# Classroom compound microscope

## Who needs it and why
Schools and colleges need a sturdy one-eyepiece microscope with its own light, for thin specimens on glass slides. Students share it and handle it roughly.

**Volume:** 20,000 a year.

## What it must do
- Magnify 40x, 100x, 400x and 1000x. After a change of power, a centred detail stays in view and needs no more than one turn of fine focus.
- Suit a seated student, and let a neighbour on any side look in without turning the stand.
- Focus over at least 9 mm. Fine focus moves at most 0.4 mm per turn.
- Bring any point of a centred 50 x 20 mm area of the slide into view by knobs.
- Give light that can be dimmed and serves every power.

## What it must fit
- Slides from 75 x 25 to 76 x 26 mm, with 0.17 mm cover glasses
- Objectives: RMS thread (0.8 in x 36 per inch), 45 mm parfocal distance, 160 mm tube length
- Eyepieces: 23.2 mm
- Filters: 32 mm, up to 2 mm thick
- Mains: 100 to 240 V, through a C13 lead

## Size and loads
- Locker space 400 high x 250 deep x 170 mm wide, with the slide carrier centred
- Mass up to 3 kg
- No tipping with 20 N pressed down on the eyepiece, whichever way it faces
- The stage keeps its height after a hand has rested on it with 10 N
- Coarse focus needs at most 8 N at the knob's rim
- Knobs get forced against their stops: 1 N·m on coarse focus, 0.2 N·m on small knobs. Objectives get run into slides. Nothing may break.

## Environment and care
- Indoors, 10 to 35 °C, with dust and immersion oil
- A school technician can take up wear with hand tools
- Mains parts enclosed, any metal housing around them earthed

# The design

## What 1000x and rough hands ask for
Useful magnification ends near 1000 times the numerical aperture (NA), so 1000x needs an NA of at least 1. No dry lens reaches that. The top objective is therefore a 100x oil lens of NA 1.25, beside 4x, 10x and 40x, all under a 10x eyepiece. The condenser must also reach NA 1.25, with its top lens close enough to the slide to be oiled to it.

The loads are a 20 N lean on the eyepiece, a 10 N hand on the stage, and forced knobs.

## Move the stage, not the tube
If the tube moved, a lean on the eyepiece would load the focus drive: 20 N on a 4 mm pinion radius is 80 N·mm before any weight is counted. With a moving stage the drive carries about 8.3 N of stage (an estimate) plus the 10 N hand, or 73 N·mm. So the head stays fixed on a hollow arm and the stage rides on a dovetail in the column.

A straight tube would put the eyepiece's top near 390 mm (shoulder at 202.5, plus 160 and 28). That fits the locker, but a seated student could not look in. A half-penta prism tilts the beam 45 degrees and brings the top down to 356 mm. The head turns on a ring, held by three nylon-tipped screws in a groove. At 35 N each they drag with 3 x 35 x 0.15 x 23.6 = 370 N·mm.

With the head turned sideways, the eyepiece's rim lies 103 mm from the axis. Feet at ±50.5 mm and 26 N of weight resist 26 x 50.5 / 52.5 = 25 N. Feet at ±44 mm would resist only 19 N.

## Two focus speeds on one axis
A 20-tooth pinion of module 0.4 lifts the stage 25.1 mm per turn. The fine limit of 0.4 mm then needs a reduction of at least 63 to 1. One gear pair with a 12-tooth pinion would need a wheel about 300 mm across. A separate fine screw would need a second slideway. Three stages of 3 to 1 give 0.93 mm per turn, which is too coarse. Four give 81 to 1 and 0.31 mm. The four stages sit round one axis inside the far coarse knob, and the fine shaft runs through the hollow pinion.

Friction holds the coarse knob. A ring on the arm squeezes a 40 N wave washer against the knob's disc: 40 x 0.15 x (12.6 + 6.6) = 115 N·mm, against the 73 needed. Raising the stage then takes (115 + 33) / 21 = 7 N at the rim, before friction in the ways. The ring turns from outside, so a technician can reset it.

## Forced stops and crashed lenses
The slide stops on the base below and on an adjustable screw above. A disc-spring clutch in the near knob slips at about 0.45 N·m, which puts 112 N on the rack. The pinion tooth then sees 112 / (8 x 0.4 x 0.32) = 109 MPa, which stainless 303 bears, as it yields near 240 MPa. The far knob has no clutch. Forced, it spins its own gears at an estimated 0.17 N·m while their drag washers are greased, and at 0.35 N·m when they are dry.

The 4x and 10x noses end 20 and 8 mm short of the focus. The 40x and 100x nearly touch the slide, so their lens cells retreat 2.5 mm against a spring.

## Keeping a 0.18 mm field in view
An 18 mm field stop shows 0.18 mm of specimen at 1000x. The brass turret's reamed 8 mm bore runs on a 7.96 mm stud, so as drawn it shifts 0.02 mm either way. Squareness comes from 86 loose balls at 28.3 mm radius, held by a 40 N spring: 40 x 28.3 = 1130 N·mm. The click and the weight ask for an estimated 680. A plain washer of 7 mm radius would give only 280. A ball on a leaf spring drops into four V notches. Shims set the 40x and 100x to the 45 mm distance.

## Moving the slide
The upper plate travels 25 mm fore and aft, and a carriage in its rear groove travels 60 mm sideways. Each has a rack and pinion, with coaxial knobs below. Ball rows would run lighter, but they need accurate tracks. Greased dovetails with brass gibs need no close width, and a hex key takes up their wear. A sprung finger pushes the slide into a fixed corner and suits both slide sizes.

Fingertips at 0.2 N·m put 36 N on a stage rack. The narrowest pinion, 2 mm thick, sees 36 / (2 x 0.4 x 0.35) = 129 MPa in brass, which yields near 300 MPa if bought half-hard.

## Light from below
A halogen lamp would heat the plastic housing and need a larger supply. An LED on the optical axis takes about 0.2 A from a bought 5 V supply. A collector lens, an iris and a two-lens condenser follow. Racked up, the condenser's top lens lies 0.2 mm under the slide.

## Processes at 20,000 a year
Eight pieces are die cast in aluminium A380, among them the base, arm, head and stage plates. They get draft, and all but the small prism seat also get cored hollows and stock on machined faces. Knobs, side pads, covers and the lamp housing are moulded in ABS, with the bottom cover in a flame-retardant grade. The filter holder is glass-filled nylon.

The focus slide, carriage and condenser guide are extruded 6061 with open-ended ways. Racks are sawn from bar and milled. Lens barrels, bushes and tubes are turned. The fine shaft is headed, hobbed and ground. Lenses, prism, iris, supply, inlet, switch, dimmer, standard screws, spring washers and feet are bought.

## Order of assembly
The pads and the lamp go on the base. On the bench, the arm takes its slide and rack from below, then the gib, pinion, gears and knobs. The stop, bracket, stage and condenser follow. Four M4 screws from inside the base hold the finished stand, and the base closes the slideway. Then come the electrics, the bottom cover and the feet, and last the nosepiece, objectives, head and eyepiece.

## Check against the brief
**Size and mass.** Locker: met, at 356 high, about 225 deep and 149 mm wide in 400 x 250 x 170. Run fully sideways, the carriage's rack reaches 112 mm from the axis, so it must be centred first. Mass: 2.65 kg is an estimate, to be weighed.

**Tipping.** Met at 25 N if that mass holds and lies midway between the feet. The turned tube and the stage shift it by an estimated 5 mm, which still leaves 22 N. Below 2.35 kg it would tip at 20 N, so the weighing decides. The head's screws also hold it down: 20 x 75 / 52 = 29 N on one screw.

**Focus.** Travel is met at 10.7 mm against 9, and fine focus at 0.31 mm per turn against 0.4. Holding a hand's load is met on paper, at 115 against 73 N·mm. Rim force isn't shown: 7 N as set leaves 8 x 21 - 148 = 20 N·mm, or 5 N at the rack, for friction in the ways, which has to be measured. Stiff grease or tight gibs can take it past 8 N until the ring is eased, and the ring must still hold 73 N·mm.

**Slide area.** Met sideways, at 60 mm against 50. Fore and aft, draft on the stop's walls leaves 24.7 mm of travel. The view starts 2.1 mm from the slide's rear edge and ends at 2.1 + 24.7 = 26.8 mm. The centred 20 mm needs 2.5 to 22.5 mm on a 25 mm slide and 3 to 23 mm on a 26 mm one, so it is met on both. With the slide holder's edge 0.5 mm further back, the view would start at 2.6 mm and miss 0.1 mm on the smaller slide. So far forward, the edge passes under the nose of the 100x, 0.3 mm above the specimen. The holder lies 0.3 mm above the stage, so on a 1 mm slide its 0.8 mm sheet clears the nose by 0.2 mm, where a 1 mm sheet would rub.

**Powers and view.** The four powers, the seated view and viewing from any side are met. Staying in view and in focus is to be tested, since thread and socket errors, and 0.025 mm either way in the sprung cells, add to the turret's play. The objectives are achromats corrected on the axis, so the edge of the field and the remaining colour fringes are to be tested too.

**Fits.** Slides, objective thread, 160 mm tube length, eyepiece and mains are met. The 45 mm distance is to be tested on the 4x and 10x, which have no shims. Filters are met, with 2.2 mm of room.

**Forced knobs.** To be tested. The output wheel's teeth bear about 0.7 N·m. With drag washers of 4 N, the far knob would need all of that to spin its gears once the washers ran dry. They press with 2 N instead: 0.7 / 2 = 0.35 N·m dry. Greased, about 0.17 N·m still exceeds the 0.115 N·m that the near knob sends through the gears, but that hold has to be tested. The fine knob only slips the gear disc; the other small knobs' press fits and the dimmer's own stop need a test at 0.2 N·m. Crashed lenses: the retreat is met, as on a 1 mm slide the stop screw lets the cover glass push the 100x back by 0.07 of its 2.5 mm. The spring's force on the glass has yet to be worked out.

**Light, earth and care.** Dimming isn't shown, since the lamp board's LED and driver aren't drawn; they must be designed, then tested, also for even light at 40x. Brightness at 1000x is to be tested, since the LED takes only about half a watt. Dust, oil and temperature are to be tested too, since only the cemented lenses are sealed. The mains parts are enclosed by the base and its screwed cover, with vents 2.4 mm wide; the earth bond to the base is to be tested. Wear adjustment is met: the focus, stage and condenser slides and the focus friction can be reset. The condenser's bar has 0.08 mm of play in front and 0.16 mm sideways, which two nylon-tipped set screws in its guide take up, one in the front and one in the far side. A long 1.5 mm hex key reaches the front one under the raised condenser. Their drag on the condenser knob has to be tested. The condenser comes out only after the lamp housing, which one screw holds.

design.py (build123d, millimetres) builds the pieces and their assembly, and ends with product, the parts list, where each made piece names the folder of its shop programs. Its other words: bodies: what moves as one, the first standing still; joins: how the copies of a body hold; joints: a tree, each at 0 in the pose drawn; stops: copies that meet at the end of a range; couples: gears, screws, belts and cables; followers: pushed along until they touch; springs: their two ends; cables: drawn only; order: each copy with the way it comes from, and how far; show: about six seconds of the product at work; pushed: stays until it is moved on; yearly: how many are made in a year; spec: the ratings, loads, sizes and flows of such a product. Part 1 of 4:

FILE: design.py
"""Monocular student microscope. The optical axis is z, the user sits at +x."""
from functools import cache
from math import acos, copysign, cos, degrees, pi, radians, sin, tan

from build123d import *


PLAY, TIGHT, PRESS, STOCK = 0.04, 0.03, 0.05, 0.4  # running fit, press fits up to 10 across and above, machining stock
PITCH = {2: 0.4, 2.5: 0.45, 3: 0.5, 4: 0.7, 5: 0.8}
GIB_ROOM, GIB_GAP = 2.8, 0.3  # set screws push a brass gib against each greased dovetail until it has no play; the gap behind the gib
GIB_SEAT_D = 3.4  # ISO 273 clearance round the tip of each M3 gib screw
MODULE, BACKLASH = 0.4, 0.04  # all gears and racks
CAST, ALLOY, BRASS, STAINLESS, STEEL = "aluminium A380", "aluminium 6061-T6", "brass C360", "stainless steel 303", "free-cutting steel 11SMnPb30"
WHITE, BLACK, DARK, ANODISED = "white paint", "#2b2c2e paint", "#3a3b3d plastic", "#232426 anodised"
HARD_ANODISED = "#232426 hard anodised"
UP, DOWN, FRONT, BACK, FAR, NEAR = (0, 0, 1), (0, 0, -1), (1, 0, 0), (-1, 0, 0), (0, 1, 0), (0, -1, 0)

# Base
BASE_BACK, BASE_FRONT, BASE_HALF, BASE_CORNER, BASE_WALL, BASE_DRAFT = -118.5, 57.5, 62, 8, 3, 2
FOOT_HIGH, SEAM, DECK, KNEE, DECK_SLOPE, PAD_HIGH = 8, 20.5, 44, -68, 5.5, 11
BAND_HALF, BAND_FRONT, PLINTH, PLINTH_BACK, PLINTH_FRONT, PLINTH_FOOT = 25, 60.5, 59.5, -114, 23.5, 35
SHELL = 2  # wall of the mouldings
DOME_AT, DOME_LOW = (-68, -49), FOOT_HIGH - 4  # the round dome under the bottom cover
FEET = [(x, y) for x in (-105, 45) for y in (-50.5, 50.5)]
PAD_SCREWS, PAD_SCREW_Y = (-88, 20), 41
ARM_SCREWS = [(x, y) for x in (-103, -83) for y in (-11, 11)]
COLLAR_D, COLLAR_HIGH, BOARD_D, BOARD_T, BOARD_SCREW_Y, BOARD_PINS_X = 38, 4, 34, 1.6, 12, -11  # lamp seat
BOARD_PINS_Y = [first + 2.54 * k for first, pins in ((-5.6, 2), (0.6, 3)) for k in range(pins)]  # supply and dimmer
COLLAR_FIT, LAMP_SCREW_AT, LAMP_SCREW_Z, LAMP_D = COLLAR_D - 0.2, 72, 2.1, 45
SUPPLY_X, SUPPLY_Z, SUPPLY_HOLES = -25, 18, (48, 28)
INLET_Z, SWITCH_Y, SWITCH_Z, DIMMER_X, DIMMER_Z, EARTH = 36.5, -33.5, 31, -62, 31, (-85, 29, 35)

# Arm and focus slide
ARM_BACK, ARM_FRONT, ARM_HALF, COLUMN_HALF, COLUMN_FRONT, LEDGE = -111, -76, 17, 20, -60, 155.5
ARM_TOP, BOSS_D, BOSS_LOW, ELBOW_OUT, ELBOW_IN, BEAM_SLOPE, BEAM_END = 248, 55, 228.5, 224.5, 205.5, 24, -16
HOLLOW_HALF, COVER_SCREWS, COVER_X, COVER_LOW, COVER_END = 14.5, (75, 172), -108.8, 66.2, -28.5  # opening in the arm's back and top
WAY_FLOOR, WAY_HALF, WAY_ANGLE = -69, 10, 30  # greased dovetail
SLIDE_FRONT, SLIDE_LOW, SLIDE_TOP, RISE = -59.5, 61.5, 142, 8.7  # RISE: from the stage as drawn to the stop screw
STOP_X, STOP_PLATE_T, STOP_PLATE_BACK, STOP_SCREW_Y = -65, 4, -75.7, 8
RACK_SCREWS, BRACKET_SCREWS, RACK_DEEP, FOCUS_GIB_X, FOCUS_GIB_Z = (-10, 6), (72, 121), 12, -64.5, (72, 95, 135)

# Focus drive; places along its axis count from the middle of the arm
FOCUS_Z, FOCUS_TEETH, JOURNAL, BUSH_D, FINE_D, FINE_TIP = 107.5, 20, 6, 12, 3, 2.7
FOCUS_R = MODULE * FOCUS_TEETH / 2
FOCUS_X = WAY_FLOOR - RACK_DEEP + MODULE - FOCUS_R
KNOB_D, KNOB_IN, KNOB_OUT, KNOB_WEB = 42, 21, 49.5, 41.1
FINE_RIM, FINE_SKIRT, FINE_OUT, FINE_TICKS = 48.2, 53.5, 67, 31  # a tick is 0.01 mm of lift
DISC_D, DISC_IN, DISC_OUT = 36.8, 22.05, 26  # the discs that carry the coarse knobs
FAR_OUT = 7  # the far knobs and their gears stand further out by the width of the tension ring
SMALL, LARGE, SHIFT, GEAR_STEP, GEAR_LOW = 12, 36, 0.4, 3.1, 29.1  # four stages of 3:1, greased like the fine knobs' drag washers
GEAR_WIDE, PINION_WIDE, OUTPUT_WIDE = 3, 2.6, 2.5  # each compound wheel is wider than the pinion that drives it, which so can't float into the next wheel
PLANET_R, PLANETS, POST_R, POSTS = MODULE * (SMALL + LARGE) / 2, (60, 0, -60), 13.5, (120, 240)

STAGE_BACK, STAGE_FRONT, STAGE_HALF, STAGE_LOW, STAGE_TOP, STAGE_CORNER = -59, 57, 57.5, 132.3, 148, 8
BED_LOW, BED_TOP, BED_HALF, BED_HOLE = 132, 138, 40, 40
WINDOW_BACK, WINDOW_FRONT, WINDOW_WIDE = -35, 28, 34
GROOVE_X, GROOVE_WIDE, GROOVE_BACK, GROOVE_FLOOR, GROOVE_NECK = -46.5, 13, -55.6, 141.5, 144
FORE_GIB_X, FORE_GIB_Z, CROSS_GIB_Y, CROSS_GIB_Z = (-50, -12, 26), 135.1, (-25, 5, 35), 144.5
CROSS_GIB_RELIEF = 0.5  # from the carriage's neck, so that the gib bears on the flank alone when it rises in its seats
FORE, CROSS = 25, (-21, 39)  # travels
FORE_STOP, CROSS_STOP_Y, STAGE_SCREWS = (52, 22), -15, [(-36, -14), (-36, 14)]
STAGE_TEETH, DRIVE_Y, DRIVE_BORE, PLUG_TOP, CROSS_TIP = 28, 48.5, 13, 8, 3.7  # coaxial drive on the far side
STAGE_R = MODULE * STAGE_TEETH / 2
CROSS_PITCH_X = GROOVE_X + GROOVE_WIDE / 2 - 0.5
DRIVE_X = CROSS_PITCH_X + STAGE_R
CROSS_RACK_SCREWS, FORE_RACK_SCREWS, FORE_RACK_Y = (12, 53.5), (-30, 40), 30.8
HOLDER_LOW, HOLDER_T, HOLDER_X, HOLDER_EDGE, THUMB_Y = 148.3, 0.8, -49.5, -27, (-35, 24)  # the edge passes under the nose of the 100x
FINGER_Y, FINGER_OPEN, COIL_R, COIL_WIRE, COIL_TURNS = -50.5, 25, 5, 0.8, 3

# Bracket and condenser
BRACKET_FRONT, BRACKET_LOW, SHELF_FRONT, SHELF_LOW = -47, 63, -28, 126.5
BAR_HALF, BAR_FRONT, BAR_TOP = 13, -40, 119
GUIDE_FRONT, GUIDE_LOW, RING_LOW, RING_TOP, RING_D = -29.5, 79, 110, 119, 46
SUB_TEETH, SUB_Z, GUIDE_SCREW_Y, GUIDE_SCREW_Z, RING_SCREW_Y = 18, 90, 16.5, 103, 4.5
SUB_R, SUB_RISE = MODULE * SUB_TEETH / 2, SHELF_LOW - BAR_TOP
CONDENSER_TOP = STAGE_TOP - 0.2 - SUB_RISE - RING_LOW  # racked up, the top lens is 0.2 under the slide and can be oiled to it
SUB_X = BAR_FRONT - MODULE + SUB_R
SLEEVE_D, FILTER_D = 37, 32  # standard 37 mm condenser sleeve and 32 mm filter
RING_BORE, CLAMP_AT, LUG_AT, LUG_R, CENTRING_AT = SLEEVE_D + 1, -105, 40, 27, 150  # the thumbscrew holds the sleeve against two centring screws
IRIS_LOW, IRIS_AT, IRIS_SWING, FILTER_PIVOT = 100, -33, 30, 24

# Nosepiece; its places count down the turret's axis from where the objectives' axes meet
APEX, TILT, SHOULDER, DISH_TOP, DISH_FLOOR, DISH_LIP, TURRET_D, TURRET_LOW = 258.5, 20, 56, -38.8, -42, -44, 61, -57
RMS, RMS_PITCH, LIGHT_D = 20.32, 0.706, 13  # RMS objective thread, 0.8 in x 36
DISH_SCREWS, RACE_D, RACE_BALL = [(4, -12), (4, 12)], 58.6, 2
DETENT_R, DETENT_AT, LEAF_AT, LEAF_SCREWS, LEAF_T = 24.2, 45, 165, (22, 27), 0.6
RETRACT, CELL_TOP, SPRING_SEAT, CELL_COIL, CELL_WIRE = 2.5, -8, 2.5, 12, 0.7
CELL_BORE, CELL_PLAY = 15, 0.05  # each cell slides in a bore reamed H7
CELL_SHOULDER, SHIM = -39.5, 0.3  # the shim under each cell is picked to bring its focus to 45 below the shoulder

# Head; its places count from the top of the swivel ring
HEAD_Z, HEAD_D, SKIRT_D, SKIRT_HIGH, RIDGE_X, INCLINE = 253, 56, 57.5, 6.5, 5, 45
SPIGOT_D, SWIVEL_GROOVE, SET_SCREW_Z, HEAD_SCREWS, RING_SCREW_R, RING_SCREWS = 51, 47.2, 3.4, (-60, 60, 180), 20.5, (0, 120, 240)
TUBE_D, TUBE_FACE, TUBE_LONG, EYEPIECE_LONG = 27.5, 26.5, 78, 28
NECK_D, NECK_LONG = 25.2, 7  # the eyepiece's skirt covers the tube's neck
EYEPIECE_FIT, FIELD, IMAGE = 23.2, 18, -10  # standard 23.2 mm eyepiece tube of 160 mm tube length, the image 10 below its rim
HEAD_GRIP = 0.02  # each nylon tip is screwed so far past touching: 35 N, and 370 N mm of drag from the three
PRISM_LOW, PRISM_WIDE, EAR_TOP, EAR_X, EAR_Y = -15, 13, 11, -1, 17.5

# Glass, ground to order and coated. Each objective is an achromat for a 0.17 cover glass, corrected over its whole aperture (under 0.03 wave rms
# on the axis)
TOP_LENS_R, TOP_LENS_T = 6, 8.5  # the top lens of the Abbe condenser, NA 1.25
LENSES = {  # name: lower vertex in its mount, diameter, clear apertures below and above, radii (0: flat) and thicknesses from below, glass
    "Collector lens": (28, 30, 26.5, 26.5, (0, -25.6), (6.2,), "K9, frosted back"),
    "Condenser lens": (CONDENSER_TOP - TOP_LENS_T - 8.8, 25, 24, 24, (16, -40), (8.5,), "K9"),
    "Scanning doublet": (-7.83, 10, 8.2, 8.2, (33.35, 12.45, -20.6), (1, 2.8), "ZF2 and K9"),  # 4x, NA 0.1
    "Middle doublet": (-35.83, 9, 6.2, 6.6, (-21.45, 22.05, -6.97), (1, 2.4), "ZF2 and K9"),  # 10x, NA 0.25
    "Rear doublet": (-23.43, 10, 9, 9, (41.87, 14.1, -18.18), (1, 2.8), "ZF2 and K9"),
    "Dry front lens": (-44.03, 4.4, 2, 3.7, (-2.61, -2.3), (2.4,), "ZK9"),  # 40x, NA 0.65
    "Dry second lens": (-41.23, 6, 4.4, 5.4, (-192.1, -5.88), (2.5,), "ZK9"),
    "Small doublet": (-34.73, 7, 6, 6.3, (38.4, 6.33, -8.77), (1, 2.8), "ZF7 and QK3"),
    "Oil front lens": (-44.68, 3.4, 2.9, 1.778, (0, -0.89), (1.1,), "K9, a hemisphere cemented on a plate"),  # 100x, NA 1.25 in oil
    "Second lens": (-43.48, 5, 3.1, 3.8, (-4.85, -2.33), (1.4,), "ZK9"),
    "Oil small doublet": (-41.78, 6, 5, 5, (13.92, 6.79, -5.8), (0.8, 2.2), "ZF7 and QK3"),
    "Oil rear doublet": (-37.28, 7, 5.2, 5.2, (12.24, 4.41, -25.8), (1, 2.2), "ZF7 and QK3"),
    "Field lens": (4, 22, 20.2, 20.2, (0, -21.7), (4.5,), "K9"),  # 10x eyepiece, f 25
    "Eye lens": (17, 22, 18.4, 18.4, (70, 18, -22), (2, 6.7), "ZF2 and K9")}

NOSE = Pos(0, 0, APEX) * Rot(0, -TILT, 0)
STATIONS = [Rot(0, 0, 90 * k) * Rot(0, TILT, 0) * Pos(0, 0, -SHOULDER) for k in range(4)]  # 100x, 4x, 10x, 40x
TUBE = Rot(0, INCLINE, 0) * Pos(0, 0, TUBE_FACE)
LEAF = Rot(0, 0, DETENT_AT) * Pos(DETENT_R, 0, DISH_TOP) * Rot(0, 0, LEAF_AT - DETENT_AT)


def slope(angle):
    return tan(radians(angle))


def polar(r, angle, z=0):
    return r * cos(radians(angle)), r * sin(radians(angle)), z


def spot(place, x=0, y=0, z=0):
    return tuple((place * Pos(x, y, z)).position)


def way(place, x=0, y=0, z=1):
    return tuple((place * Pos(x, y, z)).position - place.position)


def facing(at, z):
    return Location(Plane(at, z_dir=z))


def sag(radius, clear):
    return radius and radius - copysign((radius ** 2 - clear ** 2 / 4) ** 0.5, radius)


def lens_rims(name):
    """The heights of a lens's lower and upper rim."""
    z, _, below, above, radii, thick, _ = LENSES[name]
    return round(z + sag(radii[0], below), 3), round(z + sum(thick) + sag(radii[-1], above), 3)


# Common features

def outline(points):
    """A polygon; a third number rounds that corner."""
    with BuildSketch() as sketch:
        Polygon(*[p[:2] for p in points], align=None)
        for u, v, r in (p for p in points if len(p) == 3):
            fillet(sketch.vertices().sort_by_distance((u, v, 0))[0], r)
    return sketch.sketch


def prism(plane, points, length, lean=0, both=False):
    """An extruded outline; its sides lean inward by a draft angle."""
    with BuildPart() as part:
        with BuildSketch(plane):
            add(outline(points))
        extrude(amount=length)
        if lean:
            draft(part.faces().filter_by(plane, reverse=True), plane, lean if length > 0 else -lean)
        if both:
            mirror(about=plane)
    return part.part


def oblong(u0, u1, v0, v1, r=0):
    return [(u, v, r) if r else (u, v) for u, v in ((u0, v0), (u1, v0), (u1, v1), (u0, v1))]


def slab(x0, x1, y0, y1, z0, z1, lean=0, r=0):
    """A block that narrows from z0 toward z1."""
    return prism(Plane.XY.offset(z0), oblong(x0, x1, y0, y1, r), z1 - z0, lean)


def pocket(plane, points, depth, lean, r=0.8):
    """A cored pocket with rounded floor edges."""
    with BuildPart() as part:
        add(prism(plane, points, depth, lean))
        fillet(part.faces().filter_by(plane).sort_by(Axis(plane.origin, plane.z_dir * depth))[-1].edges(), r)
    return part.part


def peg(d, z0, z1, lean=0, at=(0, 0)):
    """A round boss or core pin that narrows from z0 toward z1."""
    d1 = d - 2 * abs(z1 - z0) * slope(lean)
    return turned(dict(outer=sorted([(d, z0), (d1, z1)], key=lambda p: p[1])), 0).moved(Pos(*at))


def steps(z, *lengths):
    """(diameter, z) points from z upward: (d, to) is a cylinder, (d0, d1, to) a cone."""
    points = []
    for *d, to in lengths:
        points += [p for p in [(d[0], z)] if p not in points[-1:]] + [(d[-1], to)]
        z = to
    return points


def eased(points, side, edge=0.2):
    """The same points with square corners chamfered: all on the outside (side 1), the two mouths of a bore (side -1)."""
    ends = [(points[0][0] - side * 9, points[0][1]), *points, (points[-1][0] - side * 9, points[-1][1])]
    result = []
    for (d0, z0), (d, z), (d1, z1) in zip(ends, ends[1:], ends[2:]):
        if side < 0 and z not in (points[0][1], points[-1][1]):
            result.append((d, z))
        elif edge and z0 == z and d1 == d and side * (d - d0) >= 4 * edge:
            result += [(d - side * 2 * edge, z), (d, z + edge)]
        elif edge and z1 == z and d0 == d and side * (d - d1) >= 4 * edge:
            result += [(d, z - edge), (d - side * 2 * edge, z)]
        else:
            result.append((d, z))
    return result


def turned(piece, edge=0.2):
    """A piece of revolution about z from its outer and inner profile."""
    outer = eased(piece["outer"], 1, edge)
    inner = eased(piece["inner"], -1, edge) if "inner" in piece else [(0, outer[0][1]), (0, outer[-1][1])]
    with BuildPart() as part:
        with BuildSketch(Plane.XZ):
            Polygon(*[(d / 2, z) for d, z in outer + inner[::-1]], align=None)
        revolve(axis=Axis.Z)
    return part.part


def tube(outer, inner, z0, z1):
    return dict(outer=steps(z0, (outer, z1)), inner=steps(z0, (inner, z1)))


def thread(male, d, pitch, start, end):
    """A thread about z; start is its open end."""
    return {"male": male, "d": d, "pitch": pitch, "from": [0, 0, start], "to": [0, 0, end]}


def hole(at, along, d, depth, **more):
    return dict(at=list(at), along=list(along), d=d, depth=depth, **more)


def tapped(at, along, size, depth, pitch=None):
    pitch = pitch or PITCH[size]
    return hole(at, along, size - pitch, depth + 3 * pitch, tap=size, tap_depth=depth, pitch=pitch)


def sunk(at, along, size, depth):
    """Clearance hole for an ISO 10642 countersunk screw."""
    return hole(at, along, {2: 2.4, 2.5: 2.9, 3: 3.4, 4: 4.5}[size], depth, countersink=2.24 * size)


def bores(holes):
    """What drills, taps, reamers and countersinks take out."""
    solids = []
    for h in holes:
        d, depth = h.get("ream", h["d"]), h["depth"]
        if "tap" in h:
            mouth = steps(-0.5, (h["tap"], h["tap_depth"]), (d, depth))
        elif "countersink" in h:
            mouth = steps(-0.5, (h["countersink"], 0), (h["countersink"], d, (h["countersink"] - d) / 2), (d, depth))
        else:
            mouth = steps(-0.5, (d, depth))
        solids.append(facing(h["at"], h["along"]) * turned(dict(outer=mouth + [(0.01, depth + 0.3 * d)]), 0))
    return solids


def gib_seat(at, out, deep=0.6):
    """The flat floor of a seat in the back of a gib, on which a set screw's tip bears."""
    return facing(Vector(at) - Vector(out) * deep, out)


def make_gib(plane, section, ends, seats):
    with BuildPart() as gib:
        add(prism(plane.offset(ends[0]), section, ends[1] - ends[0]))
        add([seat * peg(GIB_SEAT_D, 0, 3) for seat in seats], mode=Mode.SUBTRACT)
    return gib.part


def tip_d(teeth, shift=0):
    return MODULE * (teeth + 2 + 2 * shift)


def tooth_gaps(teeth, shift, z0, z1):
    """The gaps of an involute spur gear with a tooth on +x."""
    pitch = MODULE * teeth / 2
    base, root, tip = pitch * cos(radians(20)), pitch - MODULE * (1.25 - shift), tip_d(teeth, shift) / 2 + 0.05
    roll = lambda r: tan(acos(min(base / r, 1))) - acos(min(base / r, 1))
    half = (MODULE * (pi / 2 - 2 * shift * slope(20)) + BACKLASH) / (2 * pitch) - roll(pitch)
    start = max(base, root)
    flanks = [[polar(r, side * degrees(half + roll(r))) for r in (root, start, (start + tip) / 2, tip)] for side in (1, -1)]
    with BuildPart() as gap:
        with BuildSketch(Plane.XY.offset(z0)):
            with BuildLine():
                for flank in flanks:
                    ThreePointArc(*flank[1:])
                Polyline(*dict.fromkeys(flanks[0][1::-1] + flanks[1][:2]))
                Polyline(flanks[0][3], (tip + 0.3, 0), flanks[1][3])
            make_face()
        extrude(amount=z1 - z0)
    return [Rot(0, 0, (k + 0.5) * 360 / teeth) * gap.part for k in range(teeth)]


def geared(piece):
    with BuildPart() as gear:
        add(turned(piece, 0))
        add(tooth_gaps(*piece["teeth"]), mode=Mode.SUBTRACT)
    return gear.part


def rack_gaps(centre, along, up, first, last):
    """Gaps number first to last of a rack; gap 0 lies at centre, on the pitch line."""
    half = lambda h: pi * MODULE / 4 + BACKLASH / 2 + h * slope(20)
    low, high = -1.25 * MODULE, 1.1 * MODULE
    plane = Plane(centre, x_dir=along, z_dir=Vector(along).cross(Vector(up)))
    gap = prism(plane, [(-half(low), low), (half(low), low), (half(high), high), (-half(high), high)], 20, both=True)
    return [Pos(Vector(along) * k * pi * MODULE) * gap for k in range(first, last + 1)]


def flutes(d, z0, z1, lean, count):
    groove = Pos(d / 2 + 0.35, 0, z0) * Rot(0, -lean, 0) * peg(1.5, -1, z1 - z0 + 1)
    return [Rot(0, 0, (k + 0.5) * 360 / count) * groove for k in range(count)]


# Base, pads and bottom cover

def deck_z(x):
    return DECK - max(x - KNEE, 0) * slope(DECK_SLOPE)


def under_deck(rise):
    """All that lies under the sloping deck, lifted by rise."""
    return prism(Plane.XZ, [(-150, 0), (90, 0), (90, deck_z(90) + rise), (KNEE, DECK + rise, 200 + rise), (-150, DECK + rise)], 90, both=True)


def base_plan(inset, z0=SEAM, z1=PLINTH + 1, lean=BASE_DRAFT):
    return slab(BASE_BACK + inset, BASE_FRONT - inset, inset - BASE_HALF, BASE_HALF - inset, z0, z1, lean, BASE_CORNER - inset)


def band_plan(inset, z0=SEAM, z1=PLINTH + 1, lean=BASE_DRAFT):
    return slab(BASE_BACK + inset, BAND_FRONT - inset, inset - BAND_HALF, BAND_HALF - inset, z0, z1, lean)


def rim(form):
    """The edges round the sloping top."""
    top = form.faces().filter_by(lambda f: f.normal_at().Z > 0.9).edges()
    return [e for e in top if top.count(e) == 1]


def base_form(inset):
    """The outside of the base, or with inset the room within it."""
    top, back = PLINTH - inset, DECK + PAD_HIGH - inset
    side = [(-130, 0), (70, 0), (70, deck_z(70) + PAD_HIGH - inset), (PLINTH_FOOT - inset / 2, deck_z(PLINTH_FOOT) + PAD_HIGH - inset, 2),
            (PLINTH_FRONT - inset / 2, top, 1.5), (PLINTH_BACK + inset, top, 1), (PLINTH_BACK + inset - 0.3, back), (-130, back)]
    with BuildPart() as band:
        add(band_plan(inset))
        add(prism(Plane.XZ, side, 40, both=True), mode=Mode.INTERSECT)
        nose = band.faces().filter_by(lambda f: f.normal_at().X > 0.99).sort_by(Axis.X)[-1]
        fillet(nose.edges().sort_by(Axis.Z)[1:], 1.5)
    with BuildPart() as form:
        add(base_plan(inset))
        add(under_deck(-inset), mode=Mode.INTERSECT)
        if inset:
            fillet(rim(form), 1.5)
        add(band.part)
    return form.part

BACK_WALL = Pos(BASE_BACK, 0, SEAM) * Rot(0, BASE_DRAFT - 90, 0)
INLET, SWITCH = BACK_WALL * Pos(INLET_Z - SEAM, 0, 0), BACK_WALL * Pos(SWITCH_Z - SEAM, SWITCH_Y, -1) * Rot(0, 0, 90)
DIMMER = Pos(DIMMER_X, BASE_HALF, SEAM) * Rot(BASE_DRAFT - 90, 0, 0) * Pos(0, SEAM - DIMMER_Z, -BASE_WALL) * Rot(0, 0, 90)
PAD_SEATS = [(x, side * PAD_SCREW_Y, round(deck_z(x)) - 4.5) for side in (-1, 1) for x in PAD_SCREWS]

BASE_HOLES = [
    *[tapped((x, y, SEAM), UP, 3, 7) for x, y in FEET],
    *[hole((x, y, PLINTH), DOWN, 4.5, 5) for x, y in ARM_SCREWS],
    *[hole(seat, UP, 3.4, 6) for seat in PAD_SEATS],
    *[tapped((0, side * BOARD_SCREW_Y, PLINTH + COLLAR_HIGH), DOWN, 3, 8) for side in (-1, 1)],
    tapped(EARTH, UP, 3, 6),  # its boss is masked from the paint
    tapped(polar(COLLAR_FIT / 2, LAMP_SCREW_AT, PLINTH + LAMP_SCREW_Z), polar(-1, LAMP_SCREW_AT), 2, 3.5),
    hole(spot(DIMMER, z=BASE_WALL), way(DIMMER, z=-1), 7.3, 4), hole(spot(DIMMER, 7.8, 0, BASE_WALL), way(DIMMER, z=-1), 3, 4)]


def base_room():
    with BuildPart() as room:
        add(base_form(BASE_WALL))
        add(peg(COLLAR_D - 6, PLINTH - 4, PLINTH + 1, 4))
        bosses = [(polar(BOARD_SCREW_Y + 0.5, -90), 3), (polar(BOARD_SCREW_Y + 0.5, 90), 3), (polar(16, LAMP_SCREW_AT), 1)]
        add([peg(7, PLINTH - drop, PLINTH + 2, -4, at) for at, drop in bosses], mode=Mode.SUBTRACT)
        add(slab(BOARD_PINS_X - 3, BOARD_PINS_X + 3, -7.5, 7.5, PLINTH - 4, PLINTH + COLLAR_HIGH + 1, 4, 2.5))  # wires
        add([peg(7, SEAM, DECK, -2, at) for at in FEET], mode=Mode.SUBTRACT)
        add([peg(7.5, z, DECK, -4, (x, y)) for x, y, z in [*PAD_SEATS, EARTH]], mode=Mode.SUBTRACT)
    return room.part


def base_ports():
    """Cut-outs for the mains inlet and the switch."""
    return [INLET * slab(-14.05, 14.05, -16.3, 16.3, 0.5, -4, 5), SWITCH * slab(-11.2, 11.2, -8.2, 8.2, 1.5, 0, 5) + SWITCH * slab(-9.9, 9.9, -6.7, 6.7, 0, -3, 5)]


def base_casting():
    with BuildPart() as base:
        add(base_form(0))
        add(peg(COLLAR_D + 1, PLINTH, PLINTH + COLLAR_HIGH, 3))
        add([base_room(), *base_ports()], mode=Mode.SUBTRACT)
    return base.part


def make_base():
    with BuildPart() as base:
        add(base_casting())
        add(turned(tube(COLLAR_D + 4, COLLAR_FIT, PLINTH, PLINTH + 6), 0), mode=Mode.SUBTRACT)
        add(bores(BASE_HOLES), mode=Mode.SUBTRACT)
    return base.part


def pad_form(inset):
    with BuildPart() as form:
        add(base_plan(inset))
        add(under_deck(PAD_HIGH - inset), mode=Mode.INTERSECT)
        fillet(rim(form), 3.5 - inset)
    return form.part


def make_pad(side):
    with BuildPart() as pad:
        add(pad_form(0))
        add(pad_form(SHELL), mode=Mode.SUBTRACT)
        for x, y, z in PAD_SEATS:
            add(peg(6, z + 3, deck_z(x) + PAD_HIGH - 1, -1, (x, y)))
            add(peg(2.4, z + 3, deck_z(x) + PAD_HIGH - 1.8, 0.5, (x, y)), mode=Mode.SUBTRACT)
        add([under_deck(0), slab(-150, 90, -BAND_HALF - 0.15, BAND_HALF + 0.15, SEAM, 70, BASE_DRAFT)], mode=Mode.SUBTRACT)
        split(bisect_by=Plane.XZ, keep=Keep.TOP if side < 0 else Keep.BOTTOM)
    return pad.part


def cover_form(inset):
    """The tray with the two low domes under its near side."""
    with BuildPart() as form:
        add([plan(0.8 + inset, SEAM, FOOT_HIGH + inset, 3) for plan in (base_plan, band_plan)])
        add(peg(17 - 2 * inset, FOOT_HIGH + inset, DOME_LOW + inset, 8, DOME_AT))
        add(slab(-54 + inset, -28 - inset, -55 + inset, -28 - inset, FOOT_HIGH + inset, FOOT_HIGH - 1.5 + inset, 10, 4 - inset))
    return form.part


SUPPLY_SCREWS = [(SUPPLY_X + i * SUPPLY_HOLES[0] / 2, j * SUPPLY_HOLES[1] / 2) for i in (-1, 1) for j in (-1, 1)]


def make_bottom_cover():
    floor = FOOT_HIGH + SHELL
    with BuildPart() as cover:
        add(cover_form(0))
        add(cover_form(SHELL), mode=Mode.SUBTRACT)
        add([peg(7, floor, SEAM, 1, at) for at in FEET] + [peg(6, floor, SUPPLY_Z, 1, at) for at in SUPPLY_SCREWS])
        add([peg(3.7, SEAM, FOOT_HIGH, 0.7, at) for at in FEET] + [peg(2.4, SUPPLY_Z, floor - 0.5, 0.5, at) for at in SUPPLY_SCREWS], mode=Mode.SUBTRACT)
        add([slab(x - 1.2, x + 1.2, 22, 44, floor, FOOT_HIGH, 4, 1) for x in range(-45, 0, 8)], mode=Mode.SUBTRACT)  # vents
    return cover.part


def lamp_core():
    """The inside of the lamp housing; its six channels open the two lower grooves as vents."""
    with BuildPart() as core:
        add(turned(dict(outer=steps(0, (COLLAR_D, COLLAR_HIGH), (COLLAR_D, 37.2, 26), (37.2, 30.2, 28), (30.2, 30.5), (27, 33))), 0))
        for k in range(6):
            add(Rot(0, 0, 60 * k - 18) * (peg(41.8, 0, 19.3, 0.7) & prism(Plane.XY, [(15, -4.8), (23, -7.2), (23, 7.2), (15, 4.8)], 20, 0.7)))
    return core.part


LAMP_HOLES = [hole(polar(LAMP_D / 2, LAMP_SCREW_AT, LAMP_SCREW_Z), polar(-1, LAMP_SCREW_AT), 2.2, 5)]


def lamp_moulding():
    grooves = [step for z in (9, 16) for step in ((LAMP_D, z), (LAMP_D, 41, z + 0.3), (41, z + 2.7), (41, LAMP_D, z + 3))]
    ribs = steps(0, *grooves, (LAMP_D, 22.5), (LAMP_D, 41, 23), (41, 24.5), (41, 43, 24.8), (43, 27.5), (43, 34, 32), (34, 27, 32.5))
    with BuildPart() as housing:
        add(turned(dict(outer=ribs), 0))
        add(lamp_core(), mode=Mode.SUBTRACT)
    return housing.part


def make_lamp_housing():
    with BuildPart() as housing:
        add(lamp_moulding())
        add(bores(LAMP_HOLES), mode=Mode.SUBTRACT)
    return housing.part


def make_lamp_board():
    with BuildPart() as board:
        add(peg(BOARD_D, 0, BOARD_T))
        with Locations((0, -BOARD_SCREW_Y), (0, BOARD_SCREW_Y)):
            Hole(1.6)
    return board.part


# Arm

def crown_z(x):
    """The top of the beam."""
    return ELBOW_OUT + (x - ARM_BACK) * (ARM_TOP - ELBOW_OUT) / (BEAM_END - ARM_BACK)


def hollow_plan(inset, z0, z1, lean=0):
    half = lambda x: HOLLOW_HALF - inset - (x - ARM_BACK) * slope(1.5) + (z0 - crown_z(x)) * slope(lean)
    return prism(Plane.XY.offset(z0), [(-135, -half(-135)), (COVER_END + 1, -half(COVER_END)), (COVER_END + 1, half(COVER_END)), (-135, half(-135))], z1 - z0, lean)


def arm_cores():
    """Hollows of column, beam with head boss, and slideway."""
    floor = lambda x: (x, ELBOW_IN + 3.5 + (x - ARM_FRONT) * slope(BEAM_SLOPE))
    elbow = [floor(ARM_FRONT - 3.5), (-100, 235)]
    with BuildPart() as column:
        add(prism(Plane.XZ, [(-135, 65), (WAY_FLOOR - 3, 66.8, 2), (WAY_FLOOR - 3, 148.5, 2), (ARM_FRONT - 3.5, 148.9), *elbow, (-135, 236)], 20, both=True))
        add(hollow_plan(0, 50, 240), mode=Mode.INTERSECT)
        for z, web in zip(COVER_SCREWS, ((-2.2, 2.2, -15, 0), (-20, 20, -2.2, 2.2))):
            add([facing((COVER_X, 0, z), FRONT) * peg(6.5, 0, 40, -1.5), Pos(0, 0, z) * prism(Plane.YZ.offset(-70), oblong(*web), -35, 1.5)], mode=Mode.SUBTRACT)
    with BuildPart() as beam:
        add(prism(Plane.XZ, [*elbow[::-1], floor(-20), (-20, 270), (-101, 270)], 20, both=True))
        add(hollow_plan(0, 270, 200, 1.5), mode=Mode.INTERSECT)
        add(slab(COVER_END - 6, -20, -1.5, 1.5, crown_z(COVER_END - 6) - 0.3 - SHELL, 220, -2), mode=Mode.SUBTRACT)  # the cover's tip rests on it
    with BuildPart() as boss:
        add(turned(dict(outer=steps(214, (16, 46.5, 229.5), (46.5, 50, 270))), 0))
        split(bisect_by=Plane(NOSE * Pos(0, 0, DISH_TOP + 6)))
        add(peg(LIGHT_D + 0.6, 230, 208, 2))
        add([peg(7.5, ARM_TOP + 2, 205, -1.5, polar(RING_SCREW_R + 1, a)) for a in RING_SCREWS], mode=Mode.SUBTRACT)
    with BuildPart() as slot:
        add(pocket(Plane.YZ.offset(COLUMN_FRONT + 1), oblong(-WAY_HALF + 0.5, WAY_HALF - 0.5, 56, LEDGE + 2), WAY_FLOOR - COLUMN_FRONT - 0.5, 3))
        add(prism(Plane.YZ.offset(COLUMN_FRONT + 1), oblong(-25, 25, LEDGE - STOP_PLATE_T + STOCK, LEDGE + 3), STOP_PLATE_BACK - COLUMN_FRONT - 1, 1.5))
        spans = [(-15.8, BRACKET_LOW + 0.5, STAGE_TOP), *[(15.8, low + 4, high - 4) for low, high in zip([BRACKET_LOW - 3.5, *FOCUS_GIB_Z], [*FOCUS_GIB_Z, STAGE_TOP + 4])]]
        add([pocket(Plane.YZ.offset(COLUMN_FRONT + 1), oblong(y - 1.8, y + 1.8, low, high, 1.5), -6.5, 3) for y, low, high in spans])
        add(prism(Plane.YZ.offset(WAY_FLOOR + 1), oblong(-5.5, 5.5, 57, 130), -15, 3))
    return column.part, beam.part + boss.part, slot.part


@cache
def arm_casting():
    beam_low = ELBOW_IN + 45 * slope(BEAM_SLOPE)
    neck = [(ARM_BACK, 140), (ARM_FRONT, 140), (ARM_FRONT, ELBOW_IN, 8), (ARM_FRONT + 45, beam_low, 15), (-10, beam_low),
            (-10, ARM_TOP), (BEAM_END, ARM_TOP), (ARM_BACK, ELBOW_OUT, 9)]
    with BuildPart() as upper:
        add(prism(Plane.XZ, neck, ARM_HALF, 1, both=True))
        fillet([e for f in upper.faces().filter_by(Axis.Y) for e in f.edges()], 1.5)
    with BuildPart() as lower:
        add(prism(Plane.XZ, oblong(ARM_BACK, COLUMN_FRONT + 0.7, PLINTH - 0.7, LEDGE), COLUMN_HALF, 1, both=True))
        fillet([f.edges().sort_by(Axis.X)[0] for f in lower.faces().filter_by(Axis.Y)], 4)
    with BuildPart() as boss:
        add(turned(dict(outer=steps(209, (21, 36, 219), (36, BOSS_D, BOSS_LOW), (BOSS_D, ARM_TOP + 2))), 0))
        seat = [spot(NOSE, x, 0, DISH_TOP - 0.9)[::2] for x in (-45, 25)]
        add(prism(Plane.XZ, [*seat, (seat[1][0], ARM_TOP + 0.9), (seat[0][0], ARM_TOP + 0.9)], 30, 1, both=True), mode=Mode.INTERSECT)
    with BuildPart() as arm:
        add([upper.part, lower.part, boss.part])
        for core in arm_cores():
            add(core, mode=Mode.SUBTRACT)
    return arm.part


def way_half(x):
    return WAY_HALF + (COLUMN_FRONT - x) * slope(WAY_ANGLE)


ARM_HOLES = [
    *[tapped((x, y, PLINTH), UP, 4, 9) for x, y in ARM_SCREWS],
    *[tapped(polar(RING_SCREW_R, a, ARM_TOP), DOWN, 3, 7) for a in RING_SCREWS],
    *[tapped(spot(NOSE, x, y, DISH_TOP), way(NOSE), 3, 7) for x, y in DISH_SCREWS],
    *[tapped((COVER_X, 0, z), FRONT, 3, 8) for z in COVER_SCREWS],
    *[hole((ARM_FRONT - 3.5, side * STOP_SCREW_Y, LEDGE - STOP_PLATE_T / 2), FRONT, 2.9, 5) for side in (-1, 1)],
    *[tapped((FOCUS_GIB_X, COLUMN_HALF, z), NEAR, 3, 9.5) for z in FOCUS_GIB_Z],
    hole(spot(NOSE, z=DISH_TOP), way(NOSE), 9, 7),
    hole((FOCUS_X, -COLUMN_HALF, FOCUS_Z), FAR, BUSH_D - 0.3, 2 * COLUMN_HALF + 2, ream=BUSH_D)]


def make_arm():
    dovetail = [(x, side * way_half(x)) for side, x in ((1, COLUMN_FRONT + 1), (1, WAY_FLOOR), (-1, WAY_FLOOR), (-1, COLUMN_FRONT + 1))]
    with BuildPart() as arm:
        add(arm_casting())
        add([slab(-120, 40, -40, 40, PLINTH, 50), slab(-120, 40, -40, 40, ARM_TOP, 260), NOSE * peg(80, DISH_TOP, DISH_TOP - 3),
             slab(COLUMN_FRONT, -50, -30, 30, 50, 160), slab(STOP_PLATE_BACK, -50, -30, 30, LEDGE - STOP_PLATE_T, 160)], mode=Mode.SUBTRACT)
        add(prism(Plane.XY.offset(50), dovetail, 110), mode=Mode.SUBTRACT)
        add(bores(ARM_HOLES), mode=Mode.SUBTRACT)
    return arm.part


def cover_line(inset, low=COVER_LOW, end=COVER_END - 0.3):
    x, drop = COVER_X - SHELL + inset, 0.2 + inset * 1.03
    return [(x, low), (x, crown_z(x) - drop, 9 - inset), (end, crown_z(end) - drop)]


def make_back_cover():
    with BuildPart() as cover:
        add(prism(Plane.XZ, cover_line(0) + cover_line(SHELL)[::-1], 20, both=True))
        add(hollow_plan(0.3, 50, 260), mode=Mode.INTERSECT)
        add([facing((COVER_X, 0, z), BACK) * peg(3.6, 0, SHELL, 2) for z in COVER_SCREWS], mode=Mode.SUBTRACT)
    return cover.part


STOP_PLATE = oblong(STOP_PLATE_BACK, COLUMN_FRONT, -COLUMN_HALF, COLUMN_HALF, 1.5)
STOP_PLATE_HOLES = [tapped((STOP_X, 0, STOP_PLATE_T), DOWN, 4, 6), *[tapped((STOP_PLATE_BACK, side * STOP_SCREW_Y, STOP_PLATE_T / 2), FRONT, 2.5, 7.5) for side in (-1, 1)]]


def make_stop_plate():
    with BuildPart() as plate:
        add(prism(Plane.XY, STOP_PLATE, STOP_PLATE_T))
        add(bores(STOP_PLATE_HOLES), mode=Mode.SUBTRACT)
    return plate.part


STOP_SCREW = dict(outer=steps(0, (4, 9), (3, 10.3), (6.5, 16.2), (6.5, 5, 17)), threads=[thread(True, 4, 0.7, 0, 9)], knurls=[(6.5, 10.8, 16)])
THUMBSCREW = dict(outer=steps(-6, (3, -1.2), (2.3, 0), (5.5, 2.5), (7, 6.5)), threads=[thread(True, 3, 0.5, -6, -1.2)], knurls=[(7, 2.8, 6.2)])

# Focus slide and drive, inside the arm and the knobs

SLIDE_HOLES = [*[sunk((SLIDE_FRONT, 0, FOCUS_Z + z), BACK, 3, 11) for z in RACK_SCREWS], *[tapped((SLIDE_FRONT, 0, z), BACK, 4, 11) for z in BRACKET_SCREWS]]
FOCUS_RACK = ((FOCUS_X + FOCUS_R, 0, FOCUS_Z), UP, BACK, -12, 8)
FOCUS_RACK_ENDS = (FOCUS_Z - 12.5 * pi * MODULE, FOCUS_Z + 8.5 * pi * MODULE)
FOCUS_RACK_HOLES = [tapped((WAY_FLOOR, 0, FOCUS_Z + z), BACK, 3, 7.5) for z in RACK_SCREWS]
FOCUS_GIB = [(x, way_half(x) - less) for less, order in ((GIB_GAP, 1), (GIB_ROOM, -1)) for x in (WAY_FLOOR + 0.3, COLUMN_FRONT - 0.3)[::order]]
FOCUS_GIB_ENDS, FOCUS_SEATS = (PLINTH + 1, SLIDE_TOP + 8), [gib_seat((FOCUS_GIB_X, way_half(FOCUS_GIB_X) - GIB_GAP, z), FAR) for z in FOCUS_GIB_Z]


def slide_section(stock=0):
    near, far = [[(x, way_half(max(x, WAY_FLOOR + 1)) - less + stock * (x > WAY_FLOOR)) for x in (WAY_FLOOR, WAY_FLOOR + 1, SLIDE_FRONT)] for less in (0, GIB_ROOM)]
    return far + [(x, -y) for x, y in near[::-1]]


def make_focus_slide():
    with BuildPart() as slide:
        add(prism(Plane.XY.offset(SLIDE_LOW), slide_section(), SLIDE_TOP - SLIDE_LOW))
        add(bores(SLIDE_HOLES), mode=Mode.SUBTRACT)
    return slide.part


def make_focus_rack():
    with BuildPart() as rack:
        add(slab(WAY_FLOOR - RACK_DEEP, WAY_FLOOR, -4, 4, *FOCUS_RACK_ENDS))
        add(rack_gaps(*FOCUS_RACK) + bores(FOCUS_RACK_HOLES), mode=Mode.SUBTRACT)
    return rack.part


SHAFT_END, FINE_HUB, FINE_STEP, FINE_END = 33.1, KNOB_WEB + SHELL + 0.5, 49, 57
FAR_END, INPUT_TEETH = FAR_OUT + GEAR_LOW + OUTPUT_WIDE, [FAR_OUT + GEAR_LOW + 3 * GEAR_STEP + z for z in (0.5, 2.7)]
# The fine shaft runs in the pinion's far end and in the knob hub; its own pinion is cut on it, and its knurled tips pass through both
FOCUS_PINION = dict(outer=steps(-SHAFT_END, (JOURNAL - PLAY, -5), (tip_d(FOCUS_TEETH), 5), (JOURNAL - PLAY, FAR_END - OUTPUT_WIDE), (5 + TIGHT, FAR_END)),
                    inner=steps(-SHAFT_END, (3.6, FAR_END - 31), (FINE_D + 0.05, FAR_END)), teeth=(FOCUS_TEETH, 0, -5, 5))
FINE_SHAFT = dict(outer=steps(-FINE_END, (FINE_TIP, -FINE_STEP), (FINE_D, INPUT_TEETH[0]), (tip_d(SMALL, SHIFT), INPUT_TEETH[1]), (FINE_D, FINE_STEP + FAR_OUT), (FINE_TIP, FINE_END + FAR_OUT)),
                  teeth=(SMALL, SHIFT, *INPUT_TEETH), knurls=[(FINE_TIP, z + 0.5, z + 7.5) for z in (-FINE_END, FINE_STEP + FAR_OUT)])
PLAIN_BUSH = dict(outer=steps(12, (BUSH_D + PRESS, COLUMN_HALF), (15, KNOB_IN)), inner=steps(12, (JOURNAL, KNOB_IN)))
KNOB_HOLES = [tapped(polar(POST_R, a, DISC_OUT), DOWN, 3, 5) for a in POSTS]

# Tension: the ring between arm and far knob squeezes a wave washer, 2.1 high when free, against the gear disc.
BRAKE_IN, BRAKE_CLIP, BUSH_END = FAR_OUT + DISC_IN - 1, FAR_OUT + DISC_OUT + 0.5, FAR_END - OUTPUT_WIDE - 0.05
TENSION_D, TENSION_THREAD, TENSION_OUT, TENSION_IN = 40, 20, BRAKE_IN - 1.5, BRAKE_IN - 7
TENSION_MID, THREAD_OUT = (TENSION_IN + TENSION_OUT) / 2, BRAKE_IN + 0.6
FRICTION_BUSH = dict(outer=steps(12, (BUSH_D + PRESS, COLUMN_HALF), (TENSION_THREAD, THREAD_OUT), (10 - PLAY, BRAKE_CLIP - 0.1), (9.6, BRAKE_CLIP + 1), (10 - PLAY, BUSH_END)),
                     inner=steps(12, (JOURNAL, BUSH_END)), threads=[thread(True, TENSION_THREAD, 0.5, THREAD_OUT, COLUMN_HALF + 0.8)])
FRICTION_RING = dict(**tube(TENSION_D, TENSION_THREAD, TENSION_IN, TENSION_OUT), threads=[thread(False, TENSION_THREAD, 0.5, TENSION_OUT, TENSION_IN)],
                     knurls=[(TENSION_D, TENSION_IN + 0.3, TENSION_OUT - 0.3)], holes=[tapped((-TENSION_D / 2, 0, TENSION_MID), FRONT, 3, 11)])
GEAR_DISC = dict(**tube(DISC_D, 10, DISC_IN, DISC_OUT), holes=KNOB_HOLES + [hole(polar(PLANET_R, a, DISC_OUT), DOWN, 1.8, 5, ream=1.98) for a in PLANETS])

# Slip clutch: a disc spring presses the near knob's disc on the hub. It gives at 0.45 N m, under half of what the rack and pinion bear
HUB_D, HUB_SCREW, CLUTCH_CLIP, CLUTCH_SEAT = 19, 29.5, 21.9, 23.6

KNOB_HUB = dict(outer=steps(KNOB_IN + 0.05, (10 - PLAY, CLUTCH_CLIP), (9.6, CLUTCH_CLIP + 1.1), (10 - PLAY, DISC_OUT), (HUB_D, SHAFT_END + 3.3)),
                inner=steps(KNOB_IN + 0.05, (JOURNAL, SHAFT_END + 0.3), (FINE_D + 0.05, SHAFT_END + 3.3)), seats=[JOURNAL], holes=[tapped((HUB_D / 2, 0, HUB_SCREW), BACK, 3, 7.5)])

CLUTCH_DISC = dict(outer=steps(DISC_IN, (DISC_D, DISC_OUT)), inner=steps(DISC_IN, (21, CLUTCH_SEAT), (10, DISC_OUT)), holes=KNOB_HOLES)

GEAR_WHEEL = dict(**tube(tip_d(LARGE, -SHIFT), 4, 0, GEAR_WIDE), teeth=(LARGE, -SHIFT, 0, GEAR_WIDE))
OUTPUT_WHEEL = dict(**tube(tip_d(LARGE, -SHIFT), 5, 0, OUTPUT_WIDE), teeth=(LARGE, -SHIFT, 0, OUTPUT_WIDE))
GEAR_PINION = dict(outer=steps(0, (tip_d(SMALL, SHIFT), PINION_WIDE), (4 + TIGHT, PINION_WIDE + GEAR_WIDE)), inner=steps(0, (2.05, PINION_WIDE + GEAR_WIDE)), teeth=(SMALL, SHIFT, 0, PINION_WIDE))


def make_turned(piece):
    with BuildPart() as part:
        add(geared(piece) if "teeth" in piece else turned(piece, piece.get("edge", 0.2)))
        if "holes" in piece:
            add(bores(piece["holes"]), mode=Mode.SUBTRACT)
    return part.part


def make_coarse_knob():
    web = KNOB_WEB + SHELL
    with BuildPart() as knob:
        add(peg(KNOB_D, KNOB_IN, KNOB_OUT, 2.5))
        fillet(knob.edges().filter_by(GeomType.CIRCLE).sort_by(Axis.Z)[-1], 1.2)
        add(flutes(KNOB_D, KNOB_IN, KNOB_OUT, 2.5, 12), mode=Mode.SUBTRACT)
        add([peg(DISC_D + 0.6, KNOB_IN, KNOB_WEB, 2), peg(35.8, KNOB_OUT, web, 2)], mode=Mode.SUBTRACT)
        add([peg(6, DISC_OUT, KNOB_WEB, -0.7, polar(POST_R, a)) for a in POSTS])  # screw posts
        add([peg(3.8, DISC_OUT, web, 0.6, polar(POST_R, a)) for a in POSTS], mode=Mode.SUBTRACT)
        add([peg(FINE_D + 0.4, KNOB_WEB, web), peg(7.5, KNOB_WEB, KNOB_WEB + 0.7), *[peg(2.1, KNOB_WEB, web, 0, polar(PLANET_R, a)) for a in PLANETS]], mode=Mode.SUBTRACT)
    return knob.part


def make_fine_knob():
    with BuildPart() as knob:
        add(turned(dict(outer=steps(FINE_RIM, (35, 34.8, KNOB_OUT + 0.5), (34.8, 17.5, FINE_SKIRT), (17.5, 15.8, FINE_OUT))), 0))
        fillet(knob.edges().filter_by(GeomType.CIRCLE).sort_by(Axis.Z)[-1], 1.5)
        add(turned(dict(outer=steps(FINE_RIM, (33, 13.8, FINE_SKIRT - 1.6), (13.8, 12, FINE_OUT - SHELL))), 0), mode=Mode.SUBTRACT)
        add(peg(6, FINE_HUB, FINE_OUT - 1, -0.6))
        add(turned(dict(outer=steps(FINE_HUB, (3.7, 3.5, FINE_STEP), (FINE_TIP - TIGHT, FINE_END), (2.2, 2, FINE_OUT - 3))), 0), mode=Mode.SUBTRACT)
        rise = degrees((FINE_SKIRT - KNOB_OUT - 0.5) / 8.65)
        tick = Pos(17.4, 0, KNOB_OUT + 0.5) * Rot(0, rise, 0) * prism(Plane.YZ, [(-0.4, 0.2), (0, -0.3), (0.4, 0.2)], 3, both=True)
        add([Rot(0, 0, k * 360 / FINE_TICKS) * tick for k in range(FINE_TICKS)], mode=Mode.SUBTRACT)
    return knob.part


def make_knob(d, high, bore, deep, flat=0, screwed=False):
    """A ribbed cup, open toward z = 0, with a hub that grips its shaft."""
    with BuildPart() as knob:
        add(peg(d, 0, high, 1.5))
        chamfer(knob.edges().filter_by(GeomType.CIRCLE).sort_by(Axis.Z)[-1], 0.6)
        add(flutes(d, 0, high, 1.5, 30), mode=Mode.SUBTRACT)
        add(peg(d - 2 * SHELL - 0.5, 0, high - 2.5, 1.5), mode=Mode.SUBTRACT)
        add(peg(bore + 4, 0, high - 1, -1))
        seat = peg(bore - TIGHT, 0, deep)
        add(seat - slab(-5, 5, bore / 2 - flat, 9, 0, deep) if flat else seat, mode=Mode.SUBTRACT)
        if deep < high:
            add(peg(bore + 0.5, 0, deep - 30 / bore, 1), mode=Mode.SUBTRACT)  # lead-in
        if screwed:
            add([peg(3.4, 0, high), peg(8.6, high, high - 1.2, 3)], mode=Mode.SUBTRACT)
    return knob.part


KNOBS = {"Condenser knob": (22, 12, 6, 8.5, 0.7, True), "Dimmer knob": (22, 10.5, 5.94, 7.7), "Fore knob": (26, 12, 10, 12), "Cross knob": (21, 16, CROSS_TIP, 13.5)}

# Bracket, condenser slide and condenser

BRACKET_HOLES = [*[sunk((BRACKET_FRONT, 0, z), BACK, 4, 14) for z in BRACKET_SCREWS], *[hole((x, y, BED_LOW), DOWN, 4.5, 7) for x, y in STAGE_SCREWS],
                 *[tapped((BRACKET_FRONT, side * GUIDE_SCREW_Y, GUIDE_SCREW_Z), BACK, 3, 9) for side in (-1, 1)]]
BRACKET_PARTING = SLIDE_FRONT - STOCK


def bracket_pockets():
    spans = [(BRACKET_SCREWS[0] + 3.5, GUIDE_SCREW_Z - 3.5), (GUIDE_SCREW_Z + 3.5, BRACKET_SCREWS[1] - 3.5)]
    pockets = [oblong(-16, 16, *z, 2) for z in spans] + [oblong(-12.5, 12.5, GUIDE_SCREW_Z - 6, GUIDE_SCREW_Z + 6, 2)]
    pockets += [oblong(*y, *z, 2) for y in ((-16, -4), (4, 16)) for z in ((BRACKET_LOW + 4, 80), (112, BED_LOW - 4))] + [oblong(-16, 16, BRACKET_SCREWS[1] + 3.2, BED_LOW - 2.5, 1.5)]
    return [pocket(Plane.YZ.offset(BRACKET_PARTING), p, 8.5, 3) for p in pockets]


def bracket_casting():
    side = [(-70, 50), (BRACKET_FRONT + STOCK, 50), (BRACKET_FRONT + STOCK, SHELF_LOW - 0.7), (SHELF_FRONT, SHELF_LOW - 0.3), (SHELF_FRONT, 140), (-70, 140)]
    with BuildPart() as bracket:
        add(prism(Plane.YZ.offset(BRACKET_PARTING), oblong(-COLUMN_HALF, COLUMN_HALF, BRACKET_LOW, BED_LOW + 1, 1.5), 40, 1.2))
        add(prism(Plane.XZ, side, 30, both=True), mode=Mode.INTERSECT)
        add(bracket_pockets(), mode=Mode.SUBTRACT)
    return bracket.part


def make_bracket():
    with BuildPart() as bracket:
        add(bracket_casting())
        add(slab(SLIDE_FRONT, 0, -30, 30, 50, BED_LOW), mode=Mode.INTERSECT)
        add([slab(BRACKET_FRONT, 0, -30, 30, 50, SHELF_LOW), *bores(BRACKET_HOLES)], mode=Mode.SUBTRACT)
    return bracket.part


RING_MID = (RING_LOW + RING_TOP) / 2
BAR_RACK = ((BAR_FRONT - MODULE, 0, SUB_Z), UP, FRONT, -8, 2)
BAR_HOLES = [sunk((BRACKET_FRONT, side * RING_SCREW_Y, RING_MID), FRONT, 3, 8) for side in (-1, 1)]


def make_condenser_bar():  # from drawn flat bar, h11
    with BuildPart() as bar:
        add(slab(BRACKET_FRONT, BAR_FRONT, -BAR_HALF, BAR_HALF, SLIDE_LOW, BAR_TOP))
        add(rack_gaps(*BAR_RACK) + bores(BAR_HOLES), mode=Mode.SUBTRACT)
    return bar.part


CHANNEL_FLOOR, CHANNEL_HALF = BAR_FRONT + 2 * PLAY, BAR_HALF + 2 * PLAY
# Nylon-tipped screws in the guide's front and far side take up the bar's play; the front one bears above the teeth, even with the bar raised
TIP_X, TIP_Z = (BRACKET_FRONT + BAR_FRONT) / 2, (102, 94.5)
BAR_TIPS = [facing((BAR_FRONT, 0, TIP_Z[0]), FRONT), facing((TIP_X, BAR_HALF, TIP_Z[1]), FAR)]
GUIDE_HOLES = [*[hole((GUIDE_FRONT, side * GUIDE_SCREW_Y, GUIDE_SCREW_Z), BACK, 3.4, 19) for side in (-1, 1)],
               hole((SUB_X, -COLUMN_HALF, SUB_Z), FAR, 8.5, 33.3), tapped((SUB_X, -COLUMN_HALF, SUB_Z), FAR, 10, 8.5, 0.75),
               hole((SUB_X, COLUMN_HALF, SUB_Z), NEAR, 5.8, 11, ream=JOURNAL),
               tapped((GUIDE_FRONT, 0, TIP_Z[0]), BACK, 3, 11), tapped((TIP_X, COLUMN_HALF, TIP_Z[1]), NEAR, 3, 7.5)]


def guide_section(stock=0):
    foot, x, y = BRACKET_FRONT - stock, CHANNEL_FLOOR - stock, CHANNEL_HALF - stock
    return [(foot, -COLUMN_HALF), (GUIDE_FRONT, -COLUMN_HALF, 1.5), (GUIDE_FRONT, COLUMN_HALF, 1.5), (foot, COLUMN_HALF), (foot, y), (x, y), (x, -y), (foot, -y)]


def make_condenser_guide():
    with BuildPart() as guide:
        add(prism(Plane.XY.offset(GUIDE_LOW), guide_section(), RING_LOW - GUIDE_LOW))
        add(bores(GUIDE_HOLES), mode=Mode.SUBTRACT)
    return guide.part


SUB_BUSH_IN, SUB_BUSH_OUT = BAR_HALF + 0.3, 29.5  # places along the knob's axis, toward the near side
SUB_KNOB = SUB_BUSH_OUT + 0.5
SUB_END = SUB_KNOB + 8.5
SUB_BUSH = dict(outer=steps(SUB_BUSH_IN, (10, COLUMN_HALF - 1.3), (8.9, COLUMN_HALF), (12, SUB_BUSH_OUT)), inner=steps(SUB_BUSH_IN, (JOURNAL, SUB_BUSH_OUT)),
                threads=[thread(True, 10, 0.75, SUB_BUSH_IN, COLUMN_HALF - 1.3)])
